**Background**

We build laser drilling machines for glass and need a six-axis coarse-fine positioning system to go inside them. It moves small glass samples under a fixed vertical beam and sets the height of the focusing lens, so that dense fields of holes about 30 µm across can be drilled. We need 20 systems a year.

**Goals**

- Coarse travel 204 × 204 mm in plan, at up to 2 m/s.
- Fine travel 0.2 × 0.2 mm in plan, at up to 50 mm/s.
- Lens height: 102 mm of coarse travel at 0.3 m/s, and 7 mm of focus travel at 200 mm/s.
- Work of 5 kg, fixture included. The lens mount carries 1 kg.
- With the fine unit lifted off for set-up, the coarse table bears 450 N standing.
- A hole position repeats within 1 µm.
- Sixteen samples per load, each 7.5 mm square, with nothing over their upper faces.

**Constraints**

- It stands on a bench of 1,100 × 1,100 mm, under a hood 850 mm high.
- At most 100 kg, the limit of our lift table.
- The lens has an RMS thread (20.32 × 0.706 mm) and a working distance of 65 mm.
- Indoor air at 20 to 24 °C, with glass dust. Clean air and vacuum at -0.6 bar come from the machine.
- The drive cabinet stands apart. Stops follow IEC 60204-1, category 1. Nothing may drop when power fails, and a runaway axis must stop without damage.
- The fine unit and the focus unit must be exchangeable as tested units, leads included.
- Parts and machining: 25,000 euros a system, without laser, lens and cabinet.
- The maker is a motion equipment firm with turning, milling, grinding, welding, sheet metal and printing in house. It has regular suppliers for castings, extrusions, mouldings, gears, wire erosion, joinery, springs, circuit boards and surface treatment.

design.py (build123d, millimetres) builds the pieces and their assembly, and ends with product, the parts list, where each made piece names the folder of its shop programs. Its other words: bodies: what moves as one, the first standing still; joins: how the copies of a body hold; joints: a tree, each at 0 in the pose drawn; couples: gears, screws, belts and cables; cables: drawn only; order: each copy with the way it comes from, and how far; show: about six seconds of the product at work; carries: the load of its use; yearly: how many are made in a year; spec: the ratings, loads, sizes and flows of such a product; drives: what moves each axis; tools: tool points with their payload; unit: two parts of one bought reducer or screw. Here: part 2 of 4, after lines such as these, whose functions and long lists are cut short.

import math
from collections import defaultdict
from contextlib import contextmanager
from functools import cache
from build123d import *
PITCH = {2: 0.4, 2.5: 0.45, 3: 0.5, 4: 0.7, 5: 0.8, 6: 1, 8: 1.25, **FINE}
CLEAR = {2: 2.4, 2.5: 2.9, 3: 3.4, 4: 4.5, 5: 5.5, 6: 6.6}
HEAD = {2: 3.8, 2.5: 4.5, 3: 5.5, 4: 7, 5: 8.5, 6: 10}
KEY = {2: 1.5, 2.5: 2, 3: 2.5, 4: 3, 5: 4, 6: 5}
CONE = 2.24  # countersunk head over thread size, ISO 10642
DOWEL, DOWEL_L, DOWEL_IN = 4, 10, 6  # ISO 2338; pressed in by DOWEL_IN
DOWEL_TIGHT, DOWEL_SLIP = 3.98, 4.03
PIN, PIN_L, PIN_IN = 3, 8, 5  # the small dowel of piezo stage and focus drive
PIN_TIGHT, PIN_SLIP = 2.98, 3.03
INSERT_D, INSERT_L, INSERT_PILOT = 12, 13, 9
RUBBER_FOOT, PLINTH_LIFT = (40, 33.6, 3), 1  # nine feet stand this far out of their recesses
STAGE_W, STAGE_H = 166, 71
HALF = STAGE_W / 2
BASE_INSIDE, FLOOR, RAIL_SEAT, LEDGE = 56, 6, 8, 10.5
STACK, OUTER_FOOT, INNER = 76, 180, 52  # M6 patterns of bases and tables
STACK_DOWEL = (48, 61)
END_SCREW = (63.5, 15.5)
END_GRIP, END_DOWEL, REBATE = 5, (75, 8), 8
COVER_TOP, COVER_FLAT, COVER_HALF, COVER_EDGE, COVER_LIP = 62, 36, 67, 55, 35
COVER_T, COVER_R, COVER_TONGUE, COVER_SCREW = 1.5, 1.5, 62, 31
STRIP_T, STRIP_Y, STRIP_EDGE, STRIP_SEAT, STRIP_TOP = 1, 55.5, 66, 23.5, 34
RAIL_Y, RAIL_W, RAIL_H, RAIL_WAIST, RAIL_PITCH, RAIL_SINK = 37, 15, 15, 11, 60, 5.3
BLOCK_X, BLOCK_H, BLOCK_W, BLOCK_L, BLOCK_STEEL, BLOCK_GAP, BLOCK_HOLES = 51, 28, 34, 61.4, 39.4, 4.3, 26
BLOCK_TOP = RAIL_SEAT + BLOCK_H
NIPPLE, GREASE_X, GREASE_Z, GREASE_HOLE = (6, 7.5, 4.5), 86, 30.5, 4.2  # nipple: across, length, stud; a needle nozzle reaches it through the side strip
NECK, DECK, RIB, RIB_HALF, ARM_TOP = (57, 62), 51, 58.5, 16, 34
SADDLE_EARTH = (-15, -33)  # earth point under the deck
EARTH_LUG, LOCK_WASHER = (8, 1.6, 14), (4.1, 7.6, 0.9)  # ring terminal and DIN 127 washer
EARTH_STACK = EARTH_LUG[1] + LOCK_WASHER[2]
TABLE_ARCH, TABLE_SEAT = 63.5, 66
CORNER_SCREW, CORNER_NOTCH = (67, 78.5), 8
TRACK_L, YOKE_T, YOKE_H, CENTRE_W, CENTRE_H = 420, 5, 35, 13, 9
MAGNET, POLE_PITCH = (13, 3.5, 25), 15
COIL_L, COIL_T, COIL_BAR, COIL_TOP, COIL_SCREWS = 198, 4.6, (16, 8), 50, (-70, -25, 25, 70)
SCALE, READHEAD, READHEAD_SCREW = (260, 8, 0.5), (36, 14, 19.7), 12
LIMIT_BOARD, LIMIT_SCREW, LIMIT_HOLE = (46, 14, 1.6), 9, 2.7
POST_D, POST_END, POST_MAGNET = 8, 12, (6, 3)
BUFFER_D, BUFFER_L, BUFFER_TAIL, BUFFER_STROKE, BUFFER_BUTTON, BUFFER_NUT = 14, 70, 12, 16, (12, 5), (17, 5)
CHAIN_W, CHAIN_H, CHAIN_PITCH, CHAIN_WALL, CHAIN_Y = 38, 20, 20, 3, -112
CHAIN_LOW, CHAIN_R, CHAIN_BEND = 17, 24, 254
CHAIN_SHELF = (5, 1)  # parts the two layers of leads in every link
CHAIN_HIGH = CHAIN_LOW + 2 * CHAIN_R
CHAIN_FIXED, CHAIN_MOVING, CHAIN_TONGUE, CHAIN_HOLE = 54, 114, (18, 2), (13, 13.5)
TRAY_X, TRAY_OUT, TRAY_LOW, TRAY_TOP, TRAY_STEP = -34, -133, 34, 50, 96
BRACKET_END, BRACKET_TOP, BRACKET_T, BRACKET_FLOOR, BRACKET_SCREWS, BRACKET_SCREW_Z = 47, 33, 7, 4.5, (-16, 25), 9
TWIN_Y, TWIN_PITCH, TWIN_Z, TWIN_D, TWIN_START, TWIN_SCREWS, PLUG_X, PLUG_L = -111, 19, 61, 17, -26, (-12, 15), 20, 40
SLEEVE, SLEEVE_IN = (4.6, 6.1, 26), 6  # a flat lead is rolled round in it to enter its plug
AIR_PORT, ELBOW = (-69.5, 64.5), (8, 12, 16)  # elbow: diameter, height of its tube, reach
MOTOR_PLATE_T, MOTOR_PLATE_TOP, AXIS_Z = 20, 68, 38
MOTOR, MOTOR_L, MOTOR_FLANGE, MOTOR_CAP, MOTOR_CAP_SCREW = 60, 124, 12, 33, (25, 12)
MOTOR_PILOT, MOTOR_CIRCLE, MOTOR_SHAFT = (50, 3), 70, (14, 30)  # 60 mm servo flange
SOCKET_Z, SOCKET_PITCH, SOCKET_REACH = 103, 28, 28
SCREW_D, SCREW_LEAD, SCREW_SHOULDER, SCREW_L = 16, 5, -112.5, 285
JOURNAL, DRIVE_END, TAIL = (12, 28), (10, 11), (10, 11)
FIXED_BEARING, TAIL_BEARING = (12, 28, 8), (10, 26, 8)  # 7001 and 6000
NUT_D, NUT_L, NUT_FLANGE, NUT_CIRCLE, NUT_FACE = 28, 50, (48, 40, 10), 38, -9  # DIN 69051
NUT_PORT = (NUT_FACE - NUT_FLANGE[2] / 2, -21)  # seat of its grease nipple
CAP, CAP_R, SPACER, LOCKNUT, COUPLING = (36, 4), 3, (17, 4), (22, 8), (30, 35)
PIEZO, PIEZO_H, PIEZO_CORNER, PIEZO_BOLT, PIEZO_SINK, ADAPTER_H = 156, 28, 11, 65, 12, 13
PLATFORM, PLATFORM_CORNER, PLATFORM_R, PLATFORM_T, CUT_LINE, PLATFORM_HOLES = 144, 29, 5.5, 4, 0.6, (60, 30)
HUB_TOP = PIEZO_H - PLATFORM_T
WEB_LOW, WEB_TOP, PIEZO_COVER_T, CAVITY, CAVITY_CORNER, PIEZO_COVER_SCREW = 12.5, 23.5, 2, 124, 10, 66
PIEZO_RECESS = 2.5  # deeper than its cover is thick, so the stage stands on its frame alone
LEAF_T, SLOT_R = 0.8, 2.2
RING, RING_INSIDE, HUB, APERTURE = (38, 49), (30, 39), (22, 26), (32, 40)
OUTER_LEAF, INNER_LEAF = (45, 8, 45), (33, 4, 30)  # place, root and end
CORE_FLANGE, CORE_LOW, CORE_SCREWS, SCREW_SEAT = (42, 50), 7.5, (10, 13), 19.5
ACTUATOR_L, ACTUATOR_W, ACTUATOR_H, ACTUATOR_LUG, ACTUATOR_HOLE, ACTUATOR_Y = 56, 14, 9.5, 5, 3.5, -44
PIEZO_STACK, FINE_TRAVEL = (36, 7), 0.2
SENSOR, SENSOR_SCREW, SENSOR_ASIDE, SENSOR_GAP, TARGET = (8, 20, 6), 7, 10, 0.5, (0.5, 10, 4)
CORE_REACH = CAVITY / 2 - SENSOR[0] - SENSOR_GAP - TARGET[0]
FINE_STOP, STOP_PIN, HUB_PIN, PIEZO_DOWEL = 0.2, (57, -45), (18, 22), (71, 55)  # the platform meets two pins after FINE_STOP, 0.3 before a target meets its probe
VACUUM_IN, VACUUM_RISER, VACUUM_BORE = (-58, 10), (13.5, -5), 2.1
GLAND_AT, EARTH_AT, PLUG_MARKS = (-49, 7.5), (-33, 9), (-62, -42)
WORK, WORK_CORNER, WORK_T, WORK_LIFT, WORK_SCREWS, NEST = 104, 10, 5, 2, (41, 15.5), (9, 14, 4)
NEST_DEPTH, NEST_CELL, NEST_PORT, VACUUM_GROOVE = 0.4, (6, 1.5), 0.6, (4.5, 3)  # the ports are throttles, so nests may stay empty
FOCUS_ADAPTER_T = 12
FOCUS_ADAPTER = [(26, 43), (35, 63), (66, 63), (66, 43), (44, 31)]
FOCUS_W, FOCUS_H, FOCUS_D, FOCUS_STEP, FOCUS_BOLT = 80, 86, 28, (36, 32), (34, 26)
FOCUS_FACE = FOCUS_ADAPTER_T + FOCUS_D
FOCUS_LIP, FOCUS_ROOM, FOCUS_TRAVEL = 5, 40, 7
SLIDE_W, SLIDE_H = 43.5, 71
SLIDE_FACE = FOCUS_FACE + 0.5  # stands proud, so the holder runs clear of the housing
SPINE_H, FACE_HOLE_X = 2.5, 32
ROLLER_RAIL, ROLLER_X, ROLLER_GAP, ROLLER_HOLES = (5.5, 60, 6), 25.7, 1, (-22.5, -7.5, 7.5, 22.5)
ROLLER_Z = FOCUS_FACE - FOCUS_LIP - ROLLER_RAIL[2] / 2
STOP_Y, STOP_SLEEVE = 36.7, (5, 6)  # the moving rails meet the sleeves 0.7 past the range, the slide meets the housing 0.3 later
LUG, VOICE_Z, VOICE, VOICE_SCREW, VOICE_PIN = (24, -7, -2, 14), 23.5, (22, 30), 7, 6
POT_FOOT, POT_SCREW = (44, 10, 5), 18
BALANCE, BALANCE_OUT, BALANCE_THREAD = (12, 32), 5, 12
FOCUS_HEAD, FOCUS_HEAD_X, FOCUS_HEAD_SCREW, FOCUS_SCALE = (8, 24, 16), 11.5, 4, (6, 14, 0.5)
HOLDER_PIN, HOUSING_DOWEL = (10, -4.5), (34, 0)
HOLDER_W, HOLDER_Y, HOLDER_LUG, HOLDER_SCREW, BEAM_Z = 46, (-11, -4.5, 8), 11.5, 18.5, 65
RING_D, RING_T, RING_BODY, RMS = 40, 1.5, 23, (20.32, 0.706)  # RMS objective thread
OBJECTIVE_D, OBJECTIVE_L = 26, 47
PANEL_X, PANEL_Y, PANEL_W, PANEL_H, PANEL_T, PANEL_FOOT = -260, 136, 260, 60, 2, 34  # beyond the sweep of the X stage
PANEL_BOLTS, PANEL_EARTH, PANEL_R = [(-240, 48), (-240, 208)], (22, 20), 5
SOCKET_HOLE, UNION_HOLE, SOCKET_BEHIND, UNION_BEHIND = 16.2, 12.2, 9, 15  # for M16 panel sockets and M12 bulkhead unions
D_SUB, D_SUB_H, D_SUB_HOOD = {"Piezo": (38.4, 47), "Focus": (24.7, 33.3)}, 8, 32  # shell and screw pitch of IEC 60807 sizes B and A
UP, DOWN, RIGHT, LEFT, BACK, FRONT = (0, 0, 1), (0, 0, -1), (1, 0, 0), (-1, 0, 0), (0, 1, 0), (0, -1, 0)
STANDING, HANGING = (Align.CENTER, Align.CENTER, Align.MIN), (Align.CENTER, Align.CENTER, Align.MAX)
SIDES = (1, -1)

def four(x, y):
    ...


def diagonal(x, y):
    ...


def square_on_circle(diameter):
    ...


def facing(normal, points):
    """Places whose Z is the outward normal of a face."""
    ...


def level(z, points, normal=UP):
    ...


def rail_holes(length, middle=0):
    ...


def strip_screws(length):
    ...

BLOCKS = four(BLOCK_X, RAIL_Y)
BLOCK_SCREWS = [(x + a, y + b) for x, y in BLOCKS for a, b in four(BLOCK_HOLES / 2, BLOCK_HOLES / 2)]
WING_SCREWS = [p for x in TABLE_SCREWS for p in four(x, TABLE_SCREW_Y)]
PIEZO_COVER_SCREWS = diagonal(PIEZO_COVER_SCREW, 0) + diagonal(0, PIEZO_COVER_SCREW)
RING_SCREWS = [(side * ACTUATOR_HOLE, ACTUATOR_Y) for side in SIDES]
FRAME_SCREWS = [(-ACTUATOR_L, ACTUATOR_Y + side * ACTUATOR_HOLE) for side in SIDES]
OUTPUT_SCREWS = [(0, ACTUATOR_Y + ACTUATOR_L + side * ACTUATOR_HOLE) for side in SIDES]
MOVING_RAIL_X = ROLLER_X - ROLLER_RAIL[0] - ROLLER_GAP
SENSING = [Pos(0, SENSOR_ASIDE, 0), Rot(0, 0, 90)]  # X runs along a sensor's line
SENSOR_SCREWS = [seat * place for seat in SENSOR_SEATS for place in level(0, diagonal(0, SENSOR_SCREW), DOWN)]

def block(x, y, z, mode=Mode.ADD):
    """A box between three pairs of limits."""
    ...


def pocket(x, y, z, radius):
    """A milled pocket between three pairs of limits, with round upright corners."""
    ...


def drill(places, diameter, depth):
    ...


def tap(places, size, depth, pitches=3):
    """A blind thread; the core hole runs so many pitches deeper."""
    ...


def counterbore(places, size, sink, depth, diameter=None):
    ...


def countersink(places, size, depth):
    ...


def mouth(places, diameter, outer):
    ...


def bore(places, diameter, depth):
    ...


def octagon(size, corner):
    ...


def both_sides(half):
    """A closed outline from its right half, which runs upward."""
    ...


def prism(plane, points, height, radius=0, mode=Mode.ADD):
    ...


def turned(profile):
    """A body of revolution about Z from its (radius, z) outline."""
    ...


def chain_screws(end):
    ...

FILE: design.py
# ---------------------------------------------------------------- piezo stage


def make_piezo_adapter():
    with BuildPart() as adapter:
        prism(Plane.XY, octagon(PIEZO, PIEZO_CORNER), ADAPTER_H)
        counterbore(level(ADAPTER_H, four(INNER, INNER)), 6, 7, ADAPTER_H)
        drill(level(ADAPTER_H, four(PIEZO_BOLT, PIEZO_BOLT)), 6, ADAPTER_H)
        drill(level(ADAPTER_H, diagonal(*STACK_DOWEL)), DOWEL_SLIP, ADAPTER_H)
        drill(level(ADAPTER_H, diagonal(*PIEZO_DOWEL)), DOWEL_TIGHT, DOWEL_IN + 1.5)
        drill(facing(LEFT, [(-PIEZO / 2, y, ADAPTER_H / 2) for y in PLUG_MARKS]), 9, 1)
    return adapter.part


def flexure_slots():
    """The cuts that free the middle ring from the frame, and the hub from the ring; each hangs on four leaves."""
    (x, x_root, x_end), (y, y_root, y_end) = OUTER_LEAF, INNER_LEAF
    with BuildSketch() as slots:
        Rectangle(2 * (x + 6), 2 * x_end)
        Rectangle(2 * x - LEAF_T, 2 * RING[1] + 10)
        Rectangle(2 * RING[0], 2 * RING[1], mode=Mode.SUBTRACT)
        Rectangle(2 * x, 2 * x_root, mode=Mode.SUBTRACT)
        with Locations(*diagonal(x, 0)):
            Rectangle(LEAF_T, 2 * x_end, mode=Mode.SUBTRACT)
        Rectangle(2 * RING_INSIDE[0], 2 * RING_INSIDE[1])
        Rectangle(2 * HUB[0], 2 * HUB[1], mode=Mode.SUBTRACT)
        Rectangle(2 * y_root, 2 * y, mode=Mode.SUBTRACT)
        with Locations(*diagonal(0, y)):
            Rectangle(2 * y_end, LEAF_T, mode=Mode.SUBTRACT)
        fillet(slots.vertices(), SLOT_R)
    return slots.sketch


def make_flexure_body():
    recess = octagon(PLATFORM + 2 * CUT_LINE, PLATFORM_CORNER + CUT_LINE / 2)
    with BuildPart() as body:
        prism(Plane.XY, octagon(PIEZO, PIEZO_CORNER), PIEZO_H)
        prism(Plane.XY.offset(WEB_TOP), recess, PIEZO_H, 6, Mode.SUBTRACT)
        block((-HUB[0], HUB[0]), (-HUB[1], HUB[1]), (WEB_TOP, HUB_TOP))
        prism(Plane.XY, recess, PIEZO_RECESS, 6, Mode.SUBTRACT)
        prism(Plane.XY, octagon(CAVITY, CAVITY_CORNER), WEB_LOW, 4.2, Mode.SUBTRACT)  # its floor and walls are the probes' seats
        tap(SENSOR_SCREWS, 2.5, 7)
        extrude(flexure_slots(), amount=PIEZO_H, dir=UP, mode=Mode.SUBTRACT)
        pocket((-APERTURE[0] / 2, APERTURE[0] / 2), (-APERTURE[1] / 2, APERTURE[1] / 2), (0, PIEZO_H), 5.5)
        counterbore(level(PIEZO_H, four(PIEZO_BOLT, PIEZO_BOLT)), 6, 6.5, PIEZO_H, PIEZO_SINK)
        counterbore(level(WEB_TOP, RING_SCREWS), 3, WEB_TOP - SCREW_SEAT, WEB_TOP)
        drill(level(WEB_TOP, FRAME_SCREWS), 3, WEB_TOP - WEB_LOW)
        tap(level(PIEZO_RECESS, PIEZO_COVER_SCREWS, DOWN), 2.5, 6.5)
        drill(level(WEB_TOP, diagonal(*STOP_PIN)), DOWEL_TIGHT, DOWEL_IN + 2.5)
        drill(level(HUB_TOP, diagonal(*HUB_PIN)), PIN_SLIP, 6)
        drill(level(0, diagonal(*PIEZO_DOWEL), DOWN), DOWEL_SLIP, 6)
        drill(facing(RIGHT, [(PIEZO / 2, *GLAND_AT)]), 8, 20)
        drill(facing(RIGHT, [(PIEZO / 2, *VACUUM_IN)]), 3.2, 26)
        tap(facing(RIGHT, [(PIEZO / 2, *EARTH_AT)]), 4, 9)
    return body.part


BARB_AT = facing(RIGHT, [(CORE_FLANGE[0] / 2, VACUUM_RISER[1], VACUUM_IN[1])])


def make_platform_core():
    """Bonded into the hub's aperture; carries the platform, holds the sensors' targets out to the frame on two arms, and takes the fine y actuator's push."""
    with BuildPart() as core:
        with BuildSketch(Plane.XY.offset(CORE_LOW)):
            RectangleRounded(*CORE_FLANGE, 3)
        extrude(amount=WEB_LOW - CORE_LOW)
        with BuildSketch(Plane.XY.offset(CORE_LOW)) as arms:
            RectangleRounded(*CORE_FLANGE, 3)
            with Locations(*SENSING):
                Rectangle(CORE_REACH, TARGET[1], align=(Align.MIN, Align.CENTER))
            roots = [(line * Pos(size / 2, side * TARGET[1] / 2)).position for line, size in zip(SENSING, CORE_FLANGE) for side in SIDES]
            fillet([arms.vertices().sort_by_distance(root)[0] for root in roots], 3.2)
        extrude(amount=TARGET[2])
        with BuildSketch(Plane.XY.offset(WEB_LOW)):
            RectangleRounded(APERTURE[0] - 0.1, APERTURE[1] - 0.1, 6)
        extrude(amount=HUB_TOP - WEB_LOW)
        pocket((-ACTUATOR_W / 2 - 4, ACTUATOR_W / 2 + 4), (-CORE_FLANGE[1], OUTPUT_SCREWS[1][1] - 3.5), (CORE_LOW, WEB_LOW + 0.5), 3.5)
        counterbore(level(HUB_TOP, OUTPUT_SCREWS), 3, HUB_TOP - SCREW_SEAT, HUB_TOP)
        tap(level(HUB_TOP, four(*CORE_SCREWS)), 3, 7)
        drill(level(HUB_TOP, [VACUUM_RISER]), VACUUM_BORE, HUB_TOP - VACUUM_IN[1] + 1.2)
        drill(BARB_AT, 3, 4.5)
        drill(BARB_AT, 3 - PITCH[3], CORE_FLANGE[0] / 2 - VACUUM_RISER[0])
    return core.part


def make_platform():
    far, pitch = PLATFORM_HOLES
    spare = [p for k in (-1, 0, 1) for p in diagonal(far, k * pitch) + diagonal(k * pitch, far)]
    with BuildPart() as platform:
        prism(Plane.XY, octagon(PLATFORM, PLATFORM_CORNER), PLATFORM_T, PLATFORM_R)
        drill(level(PLATFORM_T, spare + four(*WORK_SCREWS)), 3, PLATFORM_T)
        countersink(level(PLATFORM_T, four(*CORE_SCREWS)), 3, PLATFORM_T)
        drill(level(0, diagonal(*HUB_PIN), DOWN), PIN_TIGHT, PLATFORM_T)
        drill(level(0, diagonal(*STOP_PIN), DOWN), DOWEL + 2 * FINE_STOP, 3)
        drill(level(PLATFORM_T, [VACUUM_RISER]), VACUUM_BORE, PLATFORM_T)
    return platform.part


def make_piezo_cover():
    with BuildPart() as sheet:
        prism(Plane.XY, octagon(PLATFORM, PLATFORM_CORNER), PIEZO_COVER_T, PLATFORM_R)
        countersink(level(0, PIEZO_COVER_SCREWS, DOWN), 2.5, PIEZO_COVER_T)
    return sheet.part


def make_work_plate():
    top = WORK_LIFT + WORK_T
    size, pitch, count = NEST
    nests = [(place.position.X, place.position.Y) for place in GridLocations(pitch, pitch, count, count)]
    span = (count - 1) * pitch + VACUUM_GROOVE[0]
    with BuildPart() as plate:
        prism(Plane.XY, octagon(WORK - 10, WORK_CORNER), WORK_LIFT)
        prism(Plane.XY.offset(WORK_LIFT), octagon(WORK, WORK_CORNER), WORK_T)
        counterbore(level(top, four(*WORK_SCREWS)), 3, 3, top)
        for width, depth in ((size, NEST_DEPTH), NEST_CELL):  # a nest for each glass sample, and under it a vacuum cell, which also lets the beam out
            with BuildSketch(Plane.XY.offset(top)):
                with Locations(*nests):
                    RectangleRounded(width, width, 1.7)
            extrude(amount=-depth, mode=Mode.SUBTRACT)
        with BuildSketch():
            with GridLocations(pitch, pitch, 1, count):
                Rectangle(span, VACUUM_GROOVE[0])
            with Locations((VACUUM_RISER[0], 0)):
                Rectangle(VACUUM_GROOVE[0], span)
            fillet(vertices(), VACUUM_GROOVE[0] / 2 - 0.05)
        extrude(amount=VACUUM_GROOVE[1], mode=Mode.SUBTRACT)
        drill(level(top, nests), NEST_PORT, top)
    return plate.part


# ---------------------------------------------------------------- focus drive

FOCUS_DOWELS = diagonal(STACK_DOWEL[1], -STACK_DOWEL[0])
FOCUS_LEAD_Y = -14
POT_SCREWS = facing(BACK, [(side * POT_SCREW, FOCUS_H / 2, VOICE_Z) for side in SIDES])
HEAD_SCREWS = facing(FRONT, [(FOCUS_HEAD_X, -FOCUS_H / 2, VOICE_Z + side * FOCUS_HEAD_SCREW) for side in SIDES])
COIL_PINS = facing(BACK, [(0, LUG[2], VOICE_Z + side * VOICE_PIN) for side in SIDES])
HOLDER_PINS = [(side * HOLDER_PIN[0], HOLDER_PIN[1]) for side in SIDES]
BALANCE_AT = facing(FRONT, [(0, -FOCUS_H / 2, VOICE_Z)])


def make_focus_adapter():
    quarter = FOCUS_ADAPTER[::-1]
    with BuildPart() as adapter:
        prism(Plane.XY, both_sides([(x, -y) for x, y in FOCUS_ADAPTER] + quarter), FOCUS_ADAPTER_T, 5.5)
        counterbore(level(FOCUS_ADAPTER_T, four(INNER, INNER)), 6, 6, FOCUS_ADAPTER_T, 12)
        counterbore(level(0, four(*FOCUS_BOLT), DOWN), 4, 5, FOCUS_ADAPTER_T)
        drill(level(0, FOCUS_DOWELS, DOWN), DOWEL_SLIP, 6)
        drill(level(FOCUS_ADAPTER_T, diagonal(*HOUSING_DOWEL)), DOWEL_SLIP, 6)
    return adapter.part


def make_focus_housing():
    back, lip, wall = FOCUS_ADAPTER_T, FOCUS_FACE - FOCUS_LIP, ROLLER_X + ROLLER_RAIL[0] / 2
    window = SLIDE_W / 2 + 0.5
    with BuildPart() as housing:
        block((-FOCUS_W / 2, FOCUS_W / 2), (-FOCUS_H / 2, FOCUS_H / 2), (back, FOCUS_FACE))
        for a, b in four(1, 1):
            pocket((a * FOCUS_STEP[0], a * FOCUS_W), (b * FOCUS_STEP[1], b * FOCUS_H), (ROLLER_Z - 7, FOCUS_FACE), 2.2)
            prism(Plane.XY.offset(FOCUS_FACE - 0.5), [(a * x, b * y) for x, y in ((window, 26), (FOCUS_STEP[0], 39), (FOCUS_STEP[0], FOCUS_H), (window, FOCUS_H))], 1, mode=Mode.SUBTRACT)
        pocket((-wall, wall + 0.25), (-FOCUS_ROOM, FOCUS_ROOM), (back, lip), 4.2)
        pocket((-window, window), (-FOCUS_ROOM, FOCUS_ROOM), (lip, FOCUS_FACE), 3.2)
        pocket((-FOCUS_W, 0), (FOCUS_LEAD_Y - 3.5, FOCUS_LEAD_Y + 3.5), (back, back + 6), 3)  # way of the lead
        counterbore(level(FOCUS_FACE, [(side * ROLLER_X, y) for side in SIDES for y in ROLLER_HOLES]), 2.5, 2.5, FOCUS_LIP)
        tap(level(back, four(*FOCUS_BOLT), DOWN), 4, 10)
        drill(level(back, diagonal(*HOUSING_DOWEL), DOWN), DOWEL_TIGHT, DOWEL_IN + 1.5)
        drill(level(FOCUS_FACE, [(FACE_HOLE_X, y) for y in ROLLER_HOLES]), 2.05, 4)
        drill(facing(RIGHT, [(FOCUS_W / 2, y, ROLLER_Z) for y in ROLLER_HOLES]), 3, FOCUS_W / 2 - wall)  # preload screws
        for side, end in four(1, 1):
            drill(facing((side, 0, 0), [(side * FOCUS_STEP[0], end * STOP_Y, ROLLER_Z)]), 3, FOCUS_STEP[0] - wall + 2)
        drill(POT_SCREWS, CLEAR[4], FOCUS_H / 2)
        drill(facing(BACK, [(0, FOCUS_H / 2, VOICE_Z)]), PIN_TIGHT, FOCUS_H / 2)  # centres the field pot
        countersink(HEAD_SCREWS, 3, FOCUS_H / 2)
        drill(BALANCE_AT, BALANCE[0], FOCUS_H / 2)
    return housing.part


def make_focus_slide():
    width, low, high, reach = LUG
    back, shoulder, end = FOCUS_FACE - FOCUS_LIP, MOVING_RAIL_X - ROLLER_RAIL[0] / 2, ROLLER_RAIL[1] / 2
    with BuildPart() as slide:
        with BuildSketch(Plane.XY.offset(back)):
            RectangleRounded(SLIDE_W, SLIDE_H, 3)
        extrude(amount=SLIDE_FACE - back)
        block((-shoulder, shoulder), (-SLIDE_H / 2, end), (back - SPINE_H, back))  # both rails lie against this spine, which takes their preload
        for side in SIDES:  # its lower end carries the scale, and passes between the stops
            pocket((side * (FOCUS_HEAD_X + FOCUS_SCALE[0] / 2), side * SLIDE_W), (-SLIDE_H, 1 - end), (back - SPINE_H, back), 3.2)
        pocket((-9, 9), (high, SLIDE_H), (back - SPINE_H, back), 3.2)  # room for the voice coil motor
        block((-width / 2, width / 2), (low, high), (reach, back))  # carries the coil and the counterbalance
        drill(level(SLIDE_FACE, [(side * MOVING_RAIL_X, y) for side in SIDES for y in ROLLER_HOLES]), 2, SLIDE_FACE - back)
        drill(level(SLIDE_FACE, diagonal(HOLDER_SCREW, 0)), 3, SLIDE_FACE - back)
        drill(level(SLIDE_FACE, HOLDER_PINS), PIN_TIGHT, PIN_IN + 1.5)
        drill(COIL_PINS, PIN_TIGHT, high - low)
        drill(facing(BACK, [(side * VOICE_SCREW, high, VOICE_Z) for side in SIDES]), CLEAR[3], high - low)
        drill(facing(BACK, [(0, high, VOICE_Z)]), 3, high - low)
    return slide.part


def make_objective_holder():
    """Lies as it is used: the beam runs along Z, and the face on the slide is toward +Y."""
    low, shelf, top = HOLDER_Y
    back = BEAM_Z - SLIDE_FACE
    with BuildPart() as holder:
        with BuildSketch(Plane.XY.offset(low)) as plan:
            Circle(RING_D / 2 + 0.5)
            with Locations((0, back)):
                Rectangle(HOLDER_W, HOLDER_LUG, align=(Align.CENTER, Align.MAX))
            fillet(plan.vertices().group_by(Axis.Y)[-2].filter_by(lambda v: abs(v.X) < HOLDER_W / 2 - 1), 3.2)
        extrude(amount=shelf - low)
        block((-HOLDER_W / 2, HOLDER_W / 2), (back - HOLDER_LUG, back), (shelf, top))
        drill(level(top, [(0, 0)]), RING_D + 2, top - shelf)
        bore(level(shelf, [(0, 0)]), RING_BODY + 0.05, shelf - low)
        counterbore(facing(FRONT, [(side * HOLDER_SCREW, back - HOLDER_LUG, 0) for side in SIDES]), 3, HOLDER_LUG - 5.5, HOLDER_LUG)
        drill(facing(BACK, [(x, back, y) for x, y in HOLDER_PINS]), PIN_SLIP, 4.5)
    return holder.part


RING_L = HOLDER_Y[1] - HOLDER_Y[0] - 0.3


def make_objective_ring():
    with BuildPart() as ring:
        turned([(RMS[0] / 2, -RING_L), (RING_BODY / 2 - 0.3, -RING_L), (RING_BODY / 2, 0.3 - RING_L), (RING_BODY / 2, 0), (RING_D / 2, 0), (RING_D / 2, RING_T), (RMS[0] / 2, RING_T)])
    return ring.part


# ---------------------------------------------------------------- bought: fasteners


def hex_socket(across, top, depth):
    with BuildSketch(Plane.XY.offset(top)) as socket:
        RegularPolygon(across / 2, 6, major_radius=False)
    extrude(socket.sketch, amount=-depth, mode=Mode.SUBTRACT)


def shank(size, length):
    return [(0, -length), (0.4 * size, -length), (size / 2, 0.1 * size - length)]


@cache
def make_cap_screw(size, length):  # ISO 4762
    r = HEAD[size] / 2
    with BuildPart() as screw:
        turned(shank(size, length) + [(size / 2, 0), (r, 0), (r, 0.9 * size), (r - 0.1 * size, size), (0, size)])
        hex_socket(KEY[size], size, 0.55 * size)
    return screw.part


@cache
def make_button_screw(size, length):  # ISO 7380
    r, height = 0.95 * size, 0.55 * size
    with BuildPart() as screw:
        turned(shank(size, length) + [(size / 2, 0), (r, 0), (r, 0.15 * height), (0.8 * r, 0.6 * height), (0.45 * r, height), (0, height)])
        hex_socket(KEY[size] - 0.5, height, 0.6 * height)
    return screw.part


@cache
def make_flat_screw(size, length):  # ISO 10642
    r = CONE * size / 2
    with BuildPart() as screw:
        turned(shank(size, length) + [(size / 2, size / 2 - r), (r, 0), (0, 0)])
        hex_socket(KEY[size] - 0.5, 0, 0.45 * size)
    return screw.part


@cache
def make_set_screw(size, length):  # ISO 4026
    with BuildPart() as screw:
        turned(shank(size, length) + [(size / 2, 0), (0, 0)])
        hex_socket(size / 2, 0, 0.7 * size)
    return screw.part


def make_dowel(diameter, length):
    with BuildPart() as pin:
        Cylinder(diameter / 2, length, align=STANDING)
        chamfer(pin.edges().filter_by(GeomType.CIRCLE), diameter / 10)
    return pin.part


def hexagon(across, height):
    with BuildSketch() as outline:
        RegularPolygon(across / 2, 6, major_radius=False, rotation=30)
    extrude(outline.sketch, amount=height)


def make_jack_screw():
    with BuildPart() as screw:
        hexagon(4.75, 4)
        Cylinder(1.5, 7, align=HANGING)
        drill(level(4, [(0, 0)]), 2.4, 3.5)
    return screw.part


def make_rubber_foot():
    top, sole, height = RUBBER_FOOT
    with BuildPart() as foot:
        Cone(sole / 2, top / 2, height, align=HANGING)
    return foot.part


def hex_nut(size, across, height):
    with BuildPart() as nut:
        with BuildSketch():
            RegularPolygon(across / 2, 6, major_radius=False)
            Circle(size / 2, mode=Mode.SUBTRACT)
        extrude(amount=height)
    return nut.part


def tube(inner, outer, height):
    with BuildPart() as part:
        Cylinder(outer / 2, height, align=STANDING)
        if inner:
            Hole(inner / 2)
    return part.part


def plain_box(x, y, z):
    with BuildPart() as part:
        Box(x, y, z, align=STANDING)
    return part.part


def make_wood_insert():
    with BuildPart() as insert:
        Cylinder(INSERT_D / 2, INSERT_L, align=HANGING)
        Hole(3)
        hex_socket(6.2, 0, 4)
    return insert.part


def make_circlip():  # DIN 471, 10 x 1
    with BuildPart() as ring:
        with BuildSketch():
            with Locations((0, 0.4)):
                Circle(6.2)
            with Locations((-2.7, -5.8), (2.7, -5.8)):
                Circle(1.6)
                Circle(0.75, mode=Mode.SUBTRACT)
            Circle(4.7, mode=Mode.SUBTRACT)  # it grips the 9.6 groove
            Rectangle(2.4, 10, align=(Align.CENTER, Align.MAX), mode=Mode.SUBTRACT)
        extrude(amount=1)
    return ring.part


def stop_pad(diameter, length):
    with BuildPart() as pad:
        Cylinder(diameter / 2, length, align=STANDING)
        fillet(pad.edges().sort_by(Axis.Z)[-1], diameter / 8)
        Cylinder(2, 6, align=HANGING)
    return pad.part


def make_buffer():
    """Z = 0 is the end of its body, on which the button bottoms."""
    r, (button, thick), tail = BUFFER_D / 2, BUFFER_BUTTON, BUFFER_TAIL - BUFFER_L
    with BuildPart() as buffer:
        turned([(0, -BUFFER_L), (r - 1, -BUFFER_L), (r - 1, tail), (r, tail), (r, 0), (2, 0), (2, BUFFER_STROKE), (button / 2, BUFFER_STROKE), (button / 2, BUFFER_STROKE + thick), (0, BUFFER_STROKE + thick)])
    return buffer.part


def make_block_nipple():
    """Z = 0 is its seat; its funnel looks along +X."""
    across, length, stud = NIPPLE
    with BuildPart() as nipple:
        Box(across, across, length, align=STANDING)
        Cylinder(2, stud, align=HANGING)
        mouth(facing(RIGHT, [(across / 2, 0, GREASE_X - BLOCK_X - BLOCK_L / 2)]), 1.5, 4.5)
    return nipple.part


def make_nut_nipple():
    with BuildPart() as nipple:
        hexagon(5, 3)
        Cylinder(2, NIPPLE[2], align=HANGING)
        mouth(level(3, [(0, 0)]), 1.5, 4)
    return nipple.part


def make_earth_lug(barrel, wire):
    """Ring terminal M4; the wire leaves along +X."""
    width, thick, reach = EARTH_LUG
    with BuildPart() as lug:
        with BuildSketch():
            Circle(width / 2)
            Rectangle(reach - 6, barrel, align=(Align.MIN, Align.CENTER))
            Circle(2.15, mode=Mode.SUBTRACT)
        extrude(amount=thick)
        mouth_at = facing(RIGHT, [(reach, 0, barrel / 2 + 0.05)])
        with Locations(*mouth_at):
            Cylinder(barrel / 2, 7, align=HANGING)
        drill(mouth_at, wire, 5)
    return lug.part


def clip_loop(bundle):
    """Where the loop's middle lies: from the screw, and above the seat."""
    return bundle / 2 + 6.5, bundle / 2 + 1


def make_cable_clip(bundle):
    reach, rise = clip_loop(bundle)
    with BuildPart() as clip:
        with BuildSketch(Plane.XZ):
            with Locations((-5, 0)):
                Rectangle(reach + 4, 2, align=(Align.MIN, Align.MIN))
            with Locations((reach, rise)):
                Circle(rise)
                Circle(bundle / 2, mode=Mode.SUBTRACT)
        extrude(amount=5, both=True)
        drill(level(2, [(0, 0)]), 4.3, 2)
    return clip.part


# ---------------------------------------------------------------- bought: guides, motors and sensors


def rail_section(play):
    w, n, h = RAIL_W / 2 + play, RAIL_WAIST / 2 + play, RAIL_H
    return both_sides([(w, -play), (w, 0.45 * h), (n, 0.58 * h), (n, 0.68 * h), (w, 0.8 * h), (w, 0.95 * h + play), (w - 0.05 * h, h + play)])


def make_rail(length):
    with BuildPart() as rail:
        prism(Plane.YZ.offset(-length / 2), rail_section(0), length)
        counterbore(level(RAIL_H, [(x, 0) for x in rail_holes(length)]), 4, RAIL_SINK, RAIL_H)
    return rail.part


def make_guide_block():
    with BuildPart() as part:
        block((-BLOCK_STEEL / 2, BLOCK_STEEL / 2), (-BLOCK_W / 2, BLOCK_W / 2), (BLOCK_GAP, BLOCK_H))
        chamfer(part.edges().filter_by(Axis.X).group_by(Axis.Z)[-1], 0.5)
        block((-BLOCK_L / 2, BLOCK_L / 2), (0.5 - BLOCK_W / 2, BLOCK_W / 2 - 0.5), (BLOCK_GAP, BLOCK_H - 1.2))  # ball returns and end seals
        prism(Plane.YZ.offset(-BLOCK_L / 2), rail_section(0.15), BLOCK_L, mode=Mode.SUBTRACT)
        drill(level(BLOCK_H, four(BLOCK_HOLES / 2, BLOCK_HOLES / 2)), 4, 5)
        drill(facing(RIGHT, [(BLOCK_L / 2, 0, GREASE_Z - RAIL_SEAT)]), 4, 6)
    return part.part


def make_coil_unit():
    """Nine flat coils cast in epoxy under an aluminium bar; Z = 0 is the bar's top."""
    blade, pitch = FLOOR + CENTRE_H + 1 - COIL_TOP, 4 * POLE_PITCH / 3
    with BuildPart() as coil:
        Box(COIL_L, *COIL_BAR, align=HANGING)
        block((-COIL_L / 2, COIL_L / 2), (0.3 - COIL_T / 2, COIL_T / 2 - 0.3), (blade, 0))
        with BuildSketch(Plane.XZ):
            with Locations((0, (blade - COIL_BAR[1]) / 2)):
                with GridLocations(pitch, 1, 9, 1):
                    RectangleRounded(pitch - 1, 25, 7)
                    SlotOverall(12, 5, rotation=90, mode=Mode.SUBTRACT)
        extrude(amount=COIL_T / 2, both=True)
        drill(level(0, [(x, 0) for x in COIL_SCREWS]), 3, 6)
    return coil.part


def make_readhead():
    with BuildPart() as head:
        Box(*READHEAD, align=HANGING)
        chamfer(head.edges().filter_by(Axis.Z), 1.5)
        drill(level(0, diagonal(READHEAD_SCREW, 0)), 3, 6)
    return head.part


def make_drag_chain():
    """Polyamide links with a cross bar inside, a shelf, a bar outside that snaps open, and an end bracket at each end."""
    middle, r = CHAIN_LOW + CHAIN_R, CHAIN_R
    lower = [Location((x, CHAIN_LOW), 0) for x in range(CHAIN_FIXED, CHAIN_BEND, CHAIN_PITCH // 2)]
    bend = [Location((CHAIN_BEND, middle), 22.5 * k) * Pos(0, -r) for k in range(8)]
    upper = [Location((x, CHAIN_HIGH), 180) for x in range(CHAIN_BEND, CHAIN_MOVING, -CHAIN_PITCH // 2)]
    seams, links = (lower + bend + upper)[2::2], (lower + bend + upper)[1::2]
    with BuildSketch() as band:
        with Locations((CHAIN_BEND, middle)):
            Circle(r + CHAIN_H / 2)
            Circle(r - CHAIN_H / 2, mode=Mode.SUBTRACT)
            Rectangle(4 * r, 4 * r, align=(Align.MAX, Align.CENTER), mode=Mode.SUBTRACT)
        for start, z in ((CHAIN_FIXED, CHAIN_LOW), (CHAIN_MOVING, CHAIN_HIGH)):
            with Locations((start, z)):
                Rectangle(CHAIN_BEND - start, CHAIN_H, align=(Align.MIN, Align.CENTER))
        with Locations(*seams), Locations((0, CHAIN_H / 2), (0, -CHAIN_H / 2)):
            Rectangle(2.4, 2.4, rotation=45, mode=Mode.SUBTRACT)
    with BuildSketch() as bars:
        with Locations(*links):
            Rectangle(*CHAIN_SHELF)
            with Locations((0, 1.2 - CHAIN_H / 2)):
                Rectangle(11, 1.8)
            with Locations((0, CHAIN_H / 2 - 1.6)):
                Rectangle(8, 1.8)
    with BuildSketch() as marks:
        with Locations(*seams):
            Rectangle(0.8, CHAIN_H)
        with Locations(*links):
            Circle(3.2)
            Circle(2.4, mode=Mode.SUBTRACT)
    with BuildPart() as chain:
        for side in SIDES:
            face = Plane.XZ.offset(-CHAIN_Y - side * CHAIN_W / 2)
            extrude(face * band.sketch, amount=CHAIN_WALL, dir=(0, -side, 0))
            extrude(face * marks.sketch, amount=0.5, dir=(0, -side, 0), mode=Mode.SUBTRACT)
        extrude(Plane.XZ.offset(-CHAIN_Y) * bars.sketch, amount=CHAIN_W / 2 - 1, both=True)
        for end, z in ((CHAIN_FIXED, CHAIN_LOW - CHAIN_H / 2), (CHAIN_MOVING, CHAIN_HIGH - CHAIN_H / 2)):
            block((end - CHAIN_TONGUE[0], end + 1), (CHAIN_Y - CHAIN_W / 2, CHAIN_Y + CHAIN_W / 2), (z, z + CHAIN_TONGUE[1]))
            for side in SIDES:
                block((end - 6, end), (CHAIN_Y + side * CHAIN_W / 2, CHAIN_Y + side * (CHAIN_W / 2 - 2)), (z, z + CHAIN_H - 3))
            drill(level(z + CHAIN_TONGUE[1], chain_screws(end)), CLEAR[3], CHAIN_TONGUE[1])
    return chain.part

def make_twin_socket():
    """Angled double M15 socket for motor and encoder; Z = 0 is its seat on the tray."""
    start, height = TWIN_START, TWIN_Z - TRAY_TOP
    with BuildPart() as socket:
        block((start, PLUG_X), (-TWIN_PITCH, TWIN_PITCH), (0, 2.5))
        with BuildSketch(Plane.YZ.offset(start)):
            with Locations((0, height)):
                SlotCenterToCenter(TWIN_PITCH, TWIN_D)
            Rectangle(TWIN_PITCH + 8, height, align=(Align.CENTER, Align.MIN))
        extrude(amount=PLUG_X - start)
        prism(Plane.XZ.offset(-TWIN_PITCH), [(start, height - 2), (start + 11, height + TWIN_D / 2), (start, height + TWIN_D / 2)], 2 * TWIN_PITCH, mode=Mode.SUBTRACT)
        counterbore(level(height + TWIN_D / 2, [(x, 0) for x in TWIN_SCREWS]), 3, 5.5, 2 * TWIN_D)
        for side in SIDES:
            drill(facing(RIGHT, [(PLUG_X, side * TWIN_PITCH / 2, height)]), 10, 8)
    return socket.part


def make_twin_plug():
    r = TWIN_D / 2
    with BuildPart() as plug:
        turned([(0, -7.5), (4.95, -7.5), (4.95, 0), (r, 0), (r, 12), (r - 0.6, 12.5), (r - 0.6, 14), (r, 14.5), (r, 26), (r - 0.6, 26.5), (r - 0.6, 28), (r, 28.5), (r, PLUG_L - 3), (r - 2.5, PLUG_L), (3.1, PLUG_L), (3.1, PLUG_L - SLEEVE_IN), (0, PLUG_L - SLEEVE_IN)])
    return plug.part


def make_air_elbow():
    """Z = 0 is its seat; the tube goes in from +Y."""
    diameter, height, reach = ELBOW
    with BuildPart() as elbow:
        turned([(0, -4), (2.5, -4), (2.5, 0), (3.2, 0), (3.2, 6), (diameter / 2, 7), (diameter / 2, height + 3.5), (3, height + 4.5), (0, height + 4.5)])
        with BuildSketch():
            RegularPolygon(diameter / 2, 6, major_radius=False, rotation=30)
        extrude(amount=4)
        with Locations(*facing(BACK, [(0, reach, height)])):
            Cylinder(diameter / 2 - 0.3, reach, align=HANGING)
        drill(facing(BACK, [(0, reach, height)]), 4.2, reach)
        drill(level(-4, [(0, 0)], DOWN), 2.5, height + 4)
    return elbow.part


def make_servo_case():
    """Z = 0 is the flange's seat; the shaft points to -Z."""
    bolts = square_on_circle(MOTOR_CIRCLE)
    with BuildPart() as case:
        prism(Plane.XY, octagon(MOTOR, 5), MOTOR_FLANGE)
        prism(Plane.XY.offset(MOTOR_FLANGE), octagon(MOTOR, 11.5), MOTOR_L - MOTOR_FLANGE - MOTOR_CAP)
        prism(Plane.XY.offset(MOTOR_L - MOTOR_CAP), octagon(MOTOR, 15.5), MOTOR_CAP - 2)
        prism(Plane.XY.offset(MOTOR_L - 2), octagon(MOTOR - 2, 15.5), 2)
        Cylinder(MOTOR_PILOT[0] / 2, MOTOR_PILOT[1], align=HANGING)
        drill(level(MOTOR_L, bolts), 8, MOTOR_L - MOTOR_FLANGE)
        drill(level(MOTOR_FLANGE, bolts), CLEAR[4], MOTOR_FLANGE)
        with BuildSketch(Plane.XY.offset(MOTOR_L)):  # sunk heads of the cap's screws
            with Locations(*four(*MOTOR_CAP_SCREW)):
                Circle(2.6)
                Circle(HEAD[2] / 2, mode=Mode.SUBTRACT)
                RegularPolygon(KEY[2] / 2, 6, major_radius=False)
        extrude(amount=-1.5, mode=Mode.SUBTRACT)
        drill(level(-MOTOR_PILOT[1], [(0, 0)], DOWN), MOTOR_SHAFT[0] + 0.1, MOTOR_L - 10)
    return case.part


def make_servo_socket():
    """Angled M17 socket; Z = 0 is the motor's side, and its mouth looks along -Y."""
    reach = SOCKET_REACH
    with BuildPart() as socket:
        Box(25, 26, 13, align=STANDING)
        Cylinder(10.5, reach, align=STANDING)
        with BuildSketch(Plane.XZ.offset(-13)):
            with Locations((0, reach)):
                RectangleRounded(23, 24, 8)
        extrude(amount=42)
        prism(Plane.YZ.offset(-13), [(13, reach + 6), (13, reach + 12), (7, reach + 12)], 26, mode=Mode.SUBTRACT)
        with Locations(*facing(FRONT, [(0, -29, reach)])):
            Cylinder(9.5, 3, align=STANDING)
            with Locations((0, 0, 3)):
                Cylinder(10.3, 12, align=STANDING)
            with Locations(*[(0, 0, z) for z in (4, 6.5, 9)]):
                Cylinder(10.8, 1.5, align=STANDING)
        drill(facing(FRONT, [(0, -44, reach)]), 16, 10)
    return socket.part


def make_ball_screw():
    """Z = 0 is the shoulder on the fixed bearings; the drive end points to -Z."""
    r, j, d, t = SCREW_D / 2, JOURNAL[0] / 2, DRIVE_END[0] / 2, TAIL[0] / 2
    tip, groove = -JOURNAL[1] - DRIVE_END[1], SCREW_L + TAIL_BEARING[2]
    with BuildPart() as screw:
        turned([(0, tip), (d - 0.5, tip), (d, tip + 0.5), (d, -JOURNAL[1]), (j, -JOURNAL[1]), (j, 0), (r, 0), (r, SCREW_L), (t, SCREW_L), (t, groove), (t - 0.2, groove), (t - 0.2, groove + 1.1), (t, groove + 1.1), (t, SCREW_L + TAIL[1]), (0, SCREW_L + TAIL[1])])
    return screw.part


def make_ball_nut():
    """Z = 0 is the flange's seat."""
    across, flats, thick = NUT_FLANGE
    with BuildPart() as nut:
        Cylinder(across / 2, thick, align=HANGING)
        Box(across, flats, thick, align=HANGING, mode=Mode.INTERSECT)
        Cylinder(NUT_D / 2, NUT_L - thick, align=STANDING)
        chamfer(nut.edges().sort_by(Axis.Z)[-1], 0.8)
        drill(level(0, square_on_circle(NUT_CIRCLE) + diagonal(NUT_CIRCLE / 2, 0)), CLEAR[5], thick)
        Hole(SCREW_D / 2 + 0.2)
        port = facing(LEFT, [(-across / 2, GREASE_Z - AXIS_Z, -thick / 2)])
        drill(port, 7, across / 2 + NUT_PORT[1])
        drill(port, 4, across / 2 + NUT_PORT[1] + 6)
    return nut.part


def bearing_ring(sizes, outer):
    inside, outside, width = sizes
    split = inside + 5.1
    return tube(split + 0.2, outside, width) if outer else tube(inside, split, width)


def make_locknut():
    with BuildPart() as nut:
        Cylinder(LOCKNUT[0] / 2, LOCKNUT[1], align=STANDING)
        Hole(JOURNAL[0] / 2)
        with PolarLocations(LOCKNUT[0] / 2, 4):
            Box(4, 3, LOCKNUT[1], align=STANDING, mode=Mode.SUBTRACT)
    return nut.part


def make_coupling():
    """Two clamp hubs, each 11 long, with a spider between their jaws; the screw's hub begins at Z = 0."""
    diameter, length = COUPLING
    with BuildPart() as coupling:
        Cylinder(diameter / 2, length, align=STANDING)
        drill(level(0, [(0, 0)], DOWN), DRIVE_END[0], length)
        drill(level(length, [(0, 0)]), MOTOR_SHAFT[0], length - DRIVE_END[1] + 0.5)
        with Locations((0, 0, length / 2)), PolarLocations(diameter / 2, 6):
            Box(1.6, 4, 11, mode=Mode.SUBTRACT)
        for z in (0, length - 11):
            block((0, diameter), (-0.6, 0.6), (z, z + 11), Mode.SUBTRACT)
            drill(facing(BACK, [(10.5, diameter / 2, z + 5.5)]), 6, 10)
    return coupling.part


def make_actuator_frame():
    """The fixed part of a lever amplified piezo actuator: Z = 0 is its lug's seat, the output lies along +X."""
    half, start = ACTUATOR_W / 2, 9
    with BuildPart() as frame:
        block((-4, start), (-half, half), (-ACTUATOR_LUG, 0))
        block((7.5, start + PIEZO_STACK[0] - 0.2), (-half, half), (-ACTUATOR_H, -0.5))
        block((start, ACTUATOR_L), (-4, 4), (-ACTUATOR_H, 0), Mode.SUBTRACT)
        drill(level(0, diagonal(0, ACTUATOR_HOLE)), CLEAR[3], ACTUATOR_LUG)
    return frame.part


def make_piezo_stack():
    length, side = PIEZO_STACK
    with BuildPart() as stack:
        block((9, 9 + length), (-side / 2, side / 2), (-5 - side / 2, side / 2 - 5))
    return stack.part


def make_actuator_lever():
    half, start = ACTUATOR_W / 2, 9.2 + PIEZO_STACK[0]
    with BuildPart() as lever:
        block((start, ACTUATOR_L - 7.7), (-half, half), (-ACTUATOR_H, -0.5))
        block((start, ACTUATOR_L + 7.5), (-half, half), (-ACTUATOR_H, -ACTUATOR_LUG))
        drill(level(-ACTUATOR_LUG, [(ACTUATOR_L + side * ACTUATOR_HOLE, 0) for side in SIDES]), 3, ACTUATOR_H)
    return lever.part


def make_probe():
    """Z = 0 is its seat; the electrode looks along -X."""
    with BuildPart() as probe:
        Box(*SENSOR, align=HANGING)
        drill(level(0, diagonal(0, SENSOR_SCREW)), CLEAR[2.5], SENSOR[2])
    return probe.part


def make_barb():
    with BuildPart() as barb:
        turned([(0, -3), (1.5, -3), (1.5, 0), (1, 0), (1, 5), (1.3, 5), (0.9, 7.5), (0, 7.5)])
        hexagon(4, 2)
        Hole(0.7)
    return barb.part


def make_gland():
    with BuildPart() as gland:
        turned([(2.1, -8), (4, -8), (4, 0), (5, 0), (5, 9), (4.2, 10), (4.2, 16), (3, 18), (2.1, 18)])
        with BuildSketch():
            RegularPolygon(5.5, 6, major_radius=False)
            Circle(3, mode=Mode.SUBTRACT)
        extrude(amount=3)
    return gland.part


def make_roller_rail(hole):
    """A size 2 crossed roller rail along Y, its V toward -X; Z = 0 is its seat."""
    w, length, h = ROLLER_RAIL
    with BuildPart() as rail:
        prism(Plane.XZ.offset(-length / 2), [(w / 2, 0), (-w / 2, 0), (-w / 2, 1 - h / 2), (1 - w / 2, -h / 2), (-w / 2, -1 - h / 2), (-w / 2, -h), (w / 2, -h)], length)
        drill(level(0, [(0, y) for y in ROLLER_HOLES]), hole, h)
    return rail.part


def make_roller_cage():
    with BuildPart() as cage:
        Box(0.5, 50, 5)
        with Locations(*[Location((0, 4 * k - 22, 0), (0, 45 + 90 * k, 0)) for k in range(12)]):
            Cylinder(1, 1.9)
    return cage.part


def make_voice_magnet():
    """The field pot of the voice coil motor; Z = 0 is its seat."""
    diameter, length = VOICE
    with BuildPart() as pot:
        turned([(0, 0), (diameter / 2, 0), (diameter / 2, -length), (9.6, -length), (9.6, -6), (6.6, -6), (6.6, -length), (0, -length)])
        Box(*POT_FOOT, align=HANGING)
        drill(level(0, diagonal(POT_SCREW, 0)), 4, POT_FOOT[2])
        drill(level(0, [(0, 0)]), PIN_SLIP, 6)
    return pot.part


def make_voice_coil():
    with BuildPart() as coil:
        turned([(0, 0), (10, 0), (10, 6), (9.2, 6), (9.2, 30), (7, 30), (7, 6), (0, 6)])
        drill(level(0, diagonal(VOICE_SCREW, 0), DOWN), 3, 5.5)
        drill(level(0, diagonal(0, VOICE_PIN), DOWN), PIN_SLIP, 4)
    return coil.part


def make_balance_tube():
    """Tube and rod are magnetised across, so a quarter turn of the tube by its hexagon socket spans the whole range of force; Z = 0 is its outer end."""
    r, length = BALANCE[0] / 2, BALANCE[1]
    with BuildPart() as part:
        turned([(0, 0), (r, 0), (r, BALANCE_THREAD), (r - 0.4, BALANCE_THREAD), (r - 0.4, length), (3.5, length), (3.5, BALANCE_THREAD + 1), (0, BALANCE_THREAD + 1)])
        hex_socket(4, 4, 4)
    return part.part


def make_balance_rod():
    with BuildPart() as rod:
        Cylinder(3, 22, align=HANGING)
        Cylinder(1.5, 4.5, align=STANDING)
    return rod.part


def make_focus_head():
    with BuildPart() as head:
        Box(FOCUS_HEAD[0], FOCUS_HEAD[2], FOCUS_HEAD[1], align=STANDING)
        drill(level(0, diagonal(0, FOCUS_HEAD_SCREW), DOWN), 3, 6)
    return head.part


def make_objective():
    r, length = OBJECTIVE_D / 2, OBJECTIVE_L
    with BuildPart() as objective:
        turned([(7, 0), (7, 4.5), (RMS[0] / 2, 4.5), (RMS[0] / 2, 0), (r, 0), (r, -29), (r + 0.6, -29.5), (r + 0.6, -33), (r, -33.5), (r, -38), (r - 3, -42), (4.5, 3 - length), (4, -length), (0, -length), (0, 0)])
    return objective.part


def make_panel_socket():
    """M12 socket on an M16 body, fitted from the rear with its lead on; Z = 0 is the panel's back."""
    with BuildPart() as socket:
        turned([(0, -SOCKET_BEHIND), (7, -SOCKET_BEHIND), (7, -3), (10, -3), (10, 0), (8, 0), (8, 10), (6, 10), (6, 1), (4.2, 1), (4.2, 9.5), (0, 9.5)])
    return socket.part


def make_d_sub(shell, pitch):
    """A D-shaped connector in its hood, fitted from the rear with its lead on; Z = 0 is the panel's back."""
    half = pitch / 2 + 3.5
    with BuildPart() as connector:
        prism(Plane.XZ.offset(-7), both_sides([(8, -D_SUB_HOOD), (half, -12), (half, 0)]), 14)
        prism(Plane.XY, both_sides([(shell / 2 - 1.4, -D_SUB_H / 2), (shell / 2, D_SUB_H / 2)]), 6, 2)
        drill(level(0, diagonal(pitch / 2, 0)), 3, 6)
    return connector.part


def make_union(hose):
    r = hose / 2 + 0.1
    with BuildPart() as union:
        turned([(r, -UNION_BEHIND), (6, -UNION_BEHIND), (6, 0), (7.5, 0), (7.5, 4), (5, 4), (5, 12), (r, 12)])
    return union.part


# ---------------------------------------------------------------- order of assembly
# Each call below places copies, gives them to a body and writes their step of the order.
# All screws on carriages, in the drives and in the focus unit get medium thread locker; it also seals the plugs of the air passages.
# Nothing comes off for greasing: with a carriage in the middle of its base, the four block nipples stand behind the holes in the side strips;
# the ball nut's nipple is reached through the left wing and strip with Z at -1.
# Piezo stage and focus drive come off as tested units with their leads and connectors on: these leave the panel to the rear, and chains and clips open.

PLACES, BODIES, JOINS, ORDER, FASTENERS = defaultdict(list), defaultdict(list), [], [[]], {}
ORIGIN = Location()


def way(frame, direction):
    """A direction of the frame, in the product's coordinates."""
    return [round(v, 6) for v in (frame * Pos(direction)).position - frame.position]


def point(frame, at):
    return [round(v, 3) for v in (frame * Pos(at)).position]


def copies(name, body, frame, places=(ORIGIN,)):
    first = len(PLACES[name]) + 1
    PLACES[name] += [frame * place for place in places]
    names = [f"{name}-{k}" for k in range(first, len(PLACES[name]) + 1)]
    BODIES[body] += names
    return names


def step(names, frame, side, travel):
    ORDER[-1].append({"put": names, "from": way(frame, side), "travel": travel} if ORDER[-1] else {"put": names})
    return names


def put(name, body, frame, places=(ORIGIN,), side=UP, travel=90):
    return step(copies(name, body, frame, places), frame, side, travel)


def push(name, body, frame, places, travel=30):
    """Copies that each go in along their own Z."""
    names, ways = [], defaultdict(list)
    for place in places:
        ways[tuple(way(place, UP))].append(place)
    for side, row in ways.items():
        names += put(name, body, frame, row, side, travel)
    return names


def screws(kind, size, length, body, frame, places):
    name = f"{kind} M{size}x{length}"
    FASTENERS[name] = (kind, size, length)
    return push(name, body, frame, places, length + 6)


def join(names, to, how):
    JOINS.extend([name, to, how] for name in names)


def dowels(into, body, frame, places, depth=DOWEL_IN, name="Dowel"):
    join(push(name, body, frame, [place * Pos(0, 0, -depth) for place in places], 15), into, "press")


def pins(into, body, frame, places, depth=PIN_IN):
    dowels(into, body, frame, places, depth, "Small dowel")


@contextmanager
def group(name, frame=ORIGIN, side=UP, travel=90):
    """What is built aside first, and then put in as one."""
    ORDER.append([])
    yield
    steps = ORDER.pop()
    ORDER[-1].append({"group": name, "steps": steps})
    put_in = {"put": ["@" + name]}
    ORDER[-1].append({**put_in, "from": way(frame, side), "travel": travel} if any("put" in s for s in ORDER[-1]) else put_in)


def end_place(length, end):
    return Plane((end * length / 2, 0, 0), x_dir=(0, end, 0), z_dir=(end, 0, 0)).location


def end_dowels(base, body, frame, length):
    for end in SIDES:
        dowels(base, body, frame * end_place(length, end), level(0, [(side * END_DOWEL[0], END_DOWEL[1]) for side in SIDES]))


def fit_end_plate(name, body, frame):
    put(name, body, frame, travel=30)
    screws("Screw", 6, 16, body, frame, level(END_GRIP, [(side * END_SCREW[0], END_SCREW[1]) for side in SIDES]))


def fit_guides(rail, guide, length, middle, body, moving, frame, pose):
    """The rails are screwed down first; the blocks then slide on from one end."""
    put(rail, body, frame, [Pos(middle, side * RAIL_Y, RAIL_SEAT) for side in SIDES])
    screws("Screw", 4, 16, body, frame, level(RAIL_SEAT + RAIL_H - RAIL_SINK, [(x, side * RAIL_Y) for x in rail_holes(length, middle) for side in SIDES]))
    put(guide, moving, frame, [Pos(pose + x, y, RAIL_SEAT) * Rot(0, 0, 180 * (x < 0)) for x, y in BLOCKS], RIGHT, 330)
    ends = [Plane((pose + end * (BLOCK_X + BLOCK_L / 2), side * RAIL_Y, GREASE_Z), x_dir=(0, side, 0), z_dir=(end, 0, 0)).location for end, side in four(1, 1)]
    push("Block nipple", moving, frame, ends, 10)


def fit_limits(limits, lane, body, frame):
    put("Limit board", body, frame, [Pos(x, lane, FLOOR) for x in limits])
    screws("Screw", 2.5, 6, body, frame, level(FLOOR + LIMIT_BOARD[2], [(x + side * LIMIT_SCREW, lane) for x in limits for side in SIDES]))


def fit_strips(name, length, body, frame):
    put(name, body, frame, [ORIGIN, Rot(0, 0, 180)])
    screws("Button screw", 3, 6, body, frame, level(STRIP_SEAT + STRIP_T, [(x, side * y) for x, y in strip_screws(length) for side in SIDES]))


SADDLE_LUG = level(BLOCK_TOP, [SADDLE_EARTH], DOWN)[0]
BRACKET_LUGS = [place * Rot(0, 0, 180) for place in facing(FRONT, [(x, -HALF - BRACKET_T, BRACKET_SCREW_Z) for x in BRACKET_SCREWS])]
PANEL_LUG = Plane((PANEL_X + PANEL_T, *PANEL_EARTH), x_dir=FRONT, z_dir=RIGHT).location
PIEZO_LUG = Plane((PIEZO / 2, *EARTH_AT), x_dir=(0, -1, -1), z_dir=RIGHT).location


def fit_lugs(body, frame, places, name="Earth lug"):
    """Ring terminals under lock washers, on faces that are masked from the anodising; gives the seats of their screws or nuts."""
    push(name, body, frame, places, 15)
    push("Lock washer", body, frame, [place * Pos(0, 0, EARTH_LUG[1]) for place in places], 15)
    return [place * Pos(0, 0, EARTH_STACK) for place in places]


def fit_posts(axis, posts, body, frame):
    for k, at in enumerate(posts, 1):
        with group(f"{axis} limit flag {k}", frame, DOWN, 40):
            post = put("Magnet post", body, frame, [Pos(*at, POST_END)])
            join(put("Limit magnet", body, frame, [Pos(*at, POST_END)], DOWN, 10), post[0], "glue")  # north pole outward
        screws("Screw", 4, 16, body, frame, level(DECK - 5, [at]))


def close_stage(cover_name, length, body, moving, frame, carriage):
    """Screws the saddle to its blocks while its shoulders are pressed against the master pair, and fits cover and table."""
    screws("Screw", 4, 14, moving, carriage, level(DECK - 5, BLOCK_SCREWS))
    put(cover_name, body, frame)
    screws("Screw", 3, 8, body, frame, level(COVER_TOP, four(length / 2 + REBATE / 2, COVER_SCREW)))
    table = put("Table", moving, carriage)[0]
    screws("Screw", 4, 20, moving, carriage, level(TABLE_SEAT, WING_SCREWS + four(*CORNER_SCREW)))
    dowels(table, moving, carriage, level(STAGE_H, diagonal(*STACK_DOWEL)))
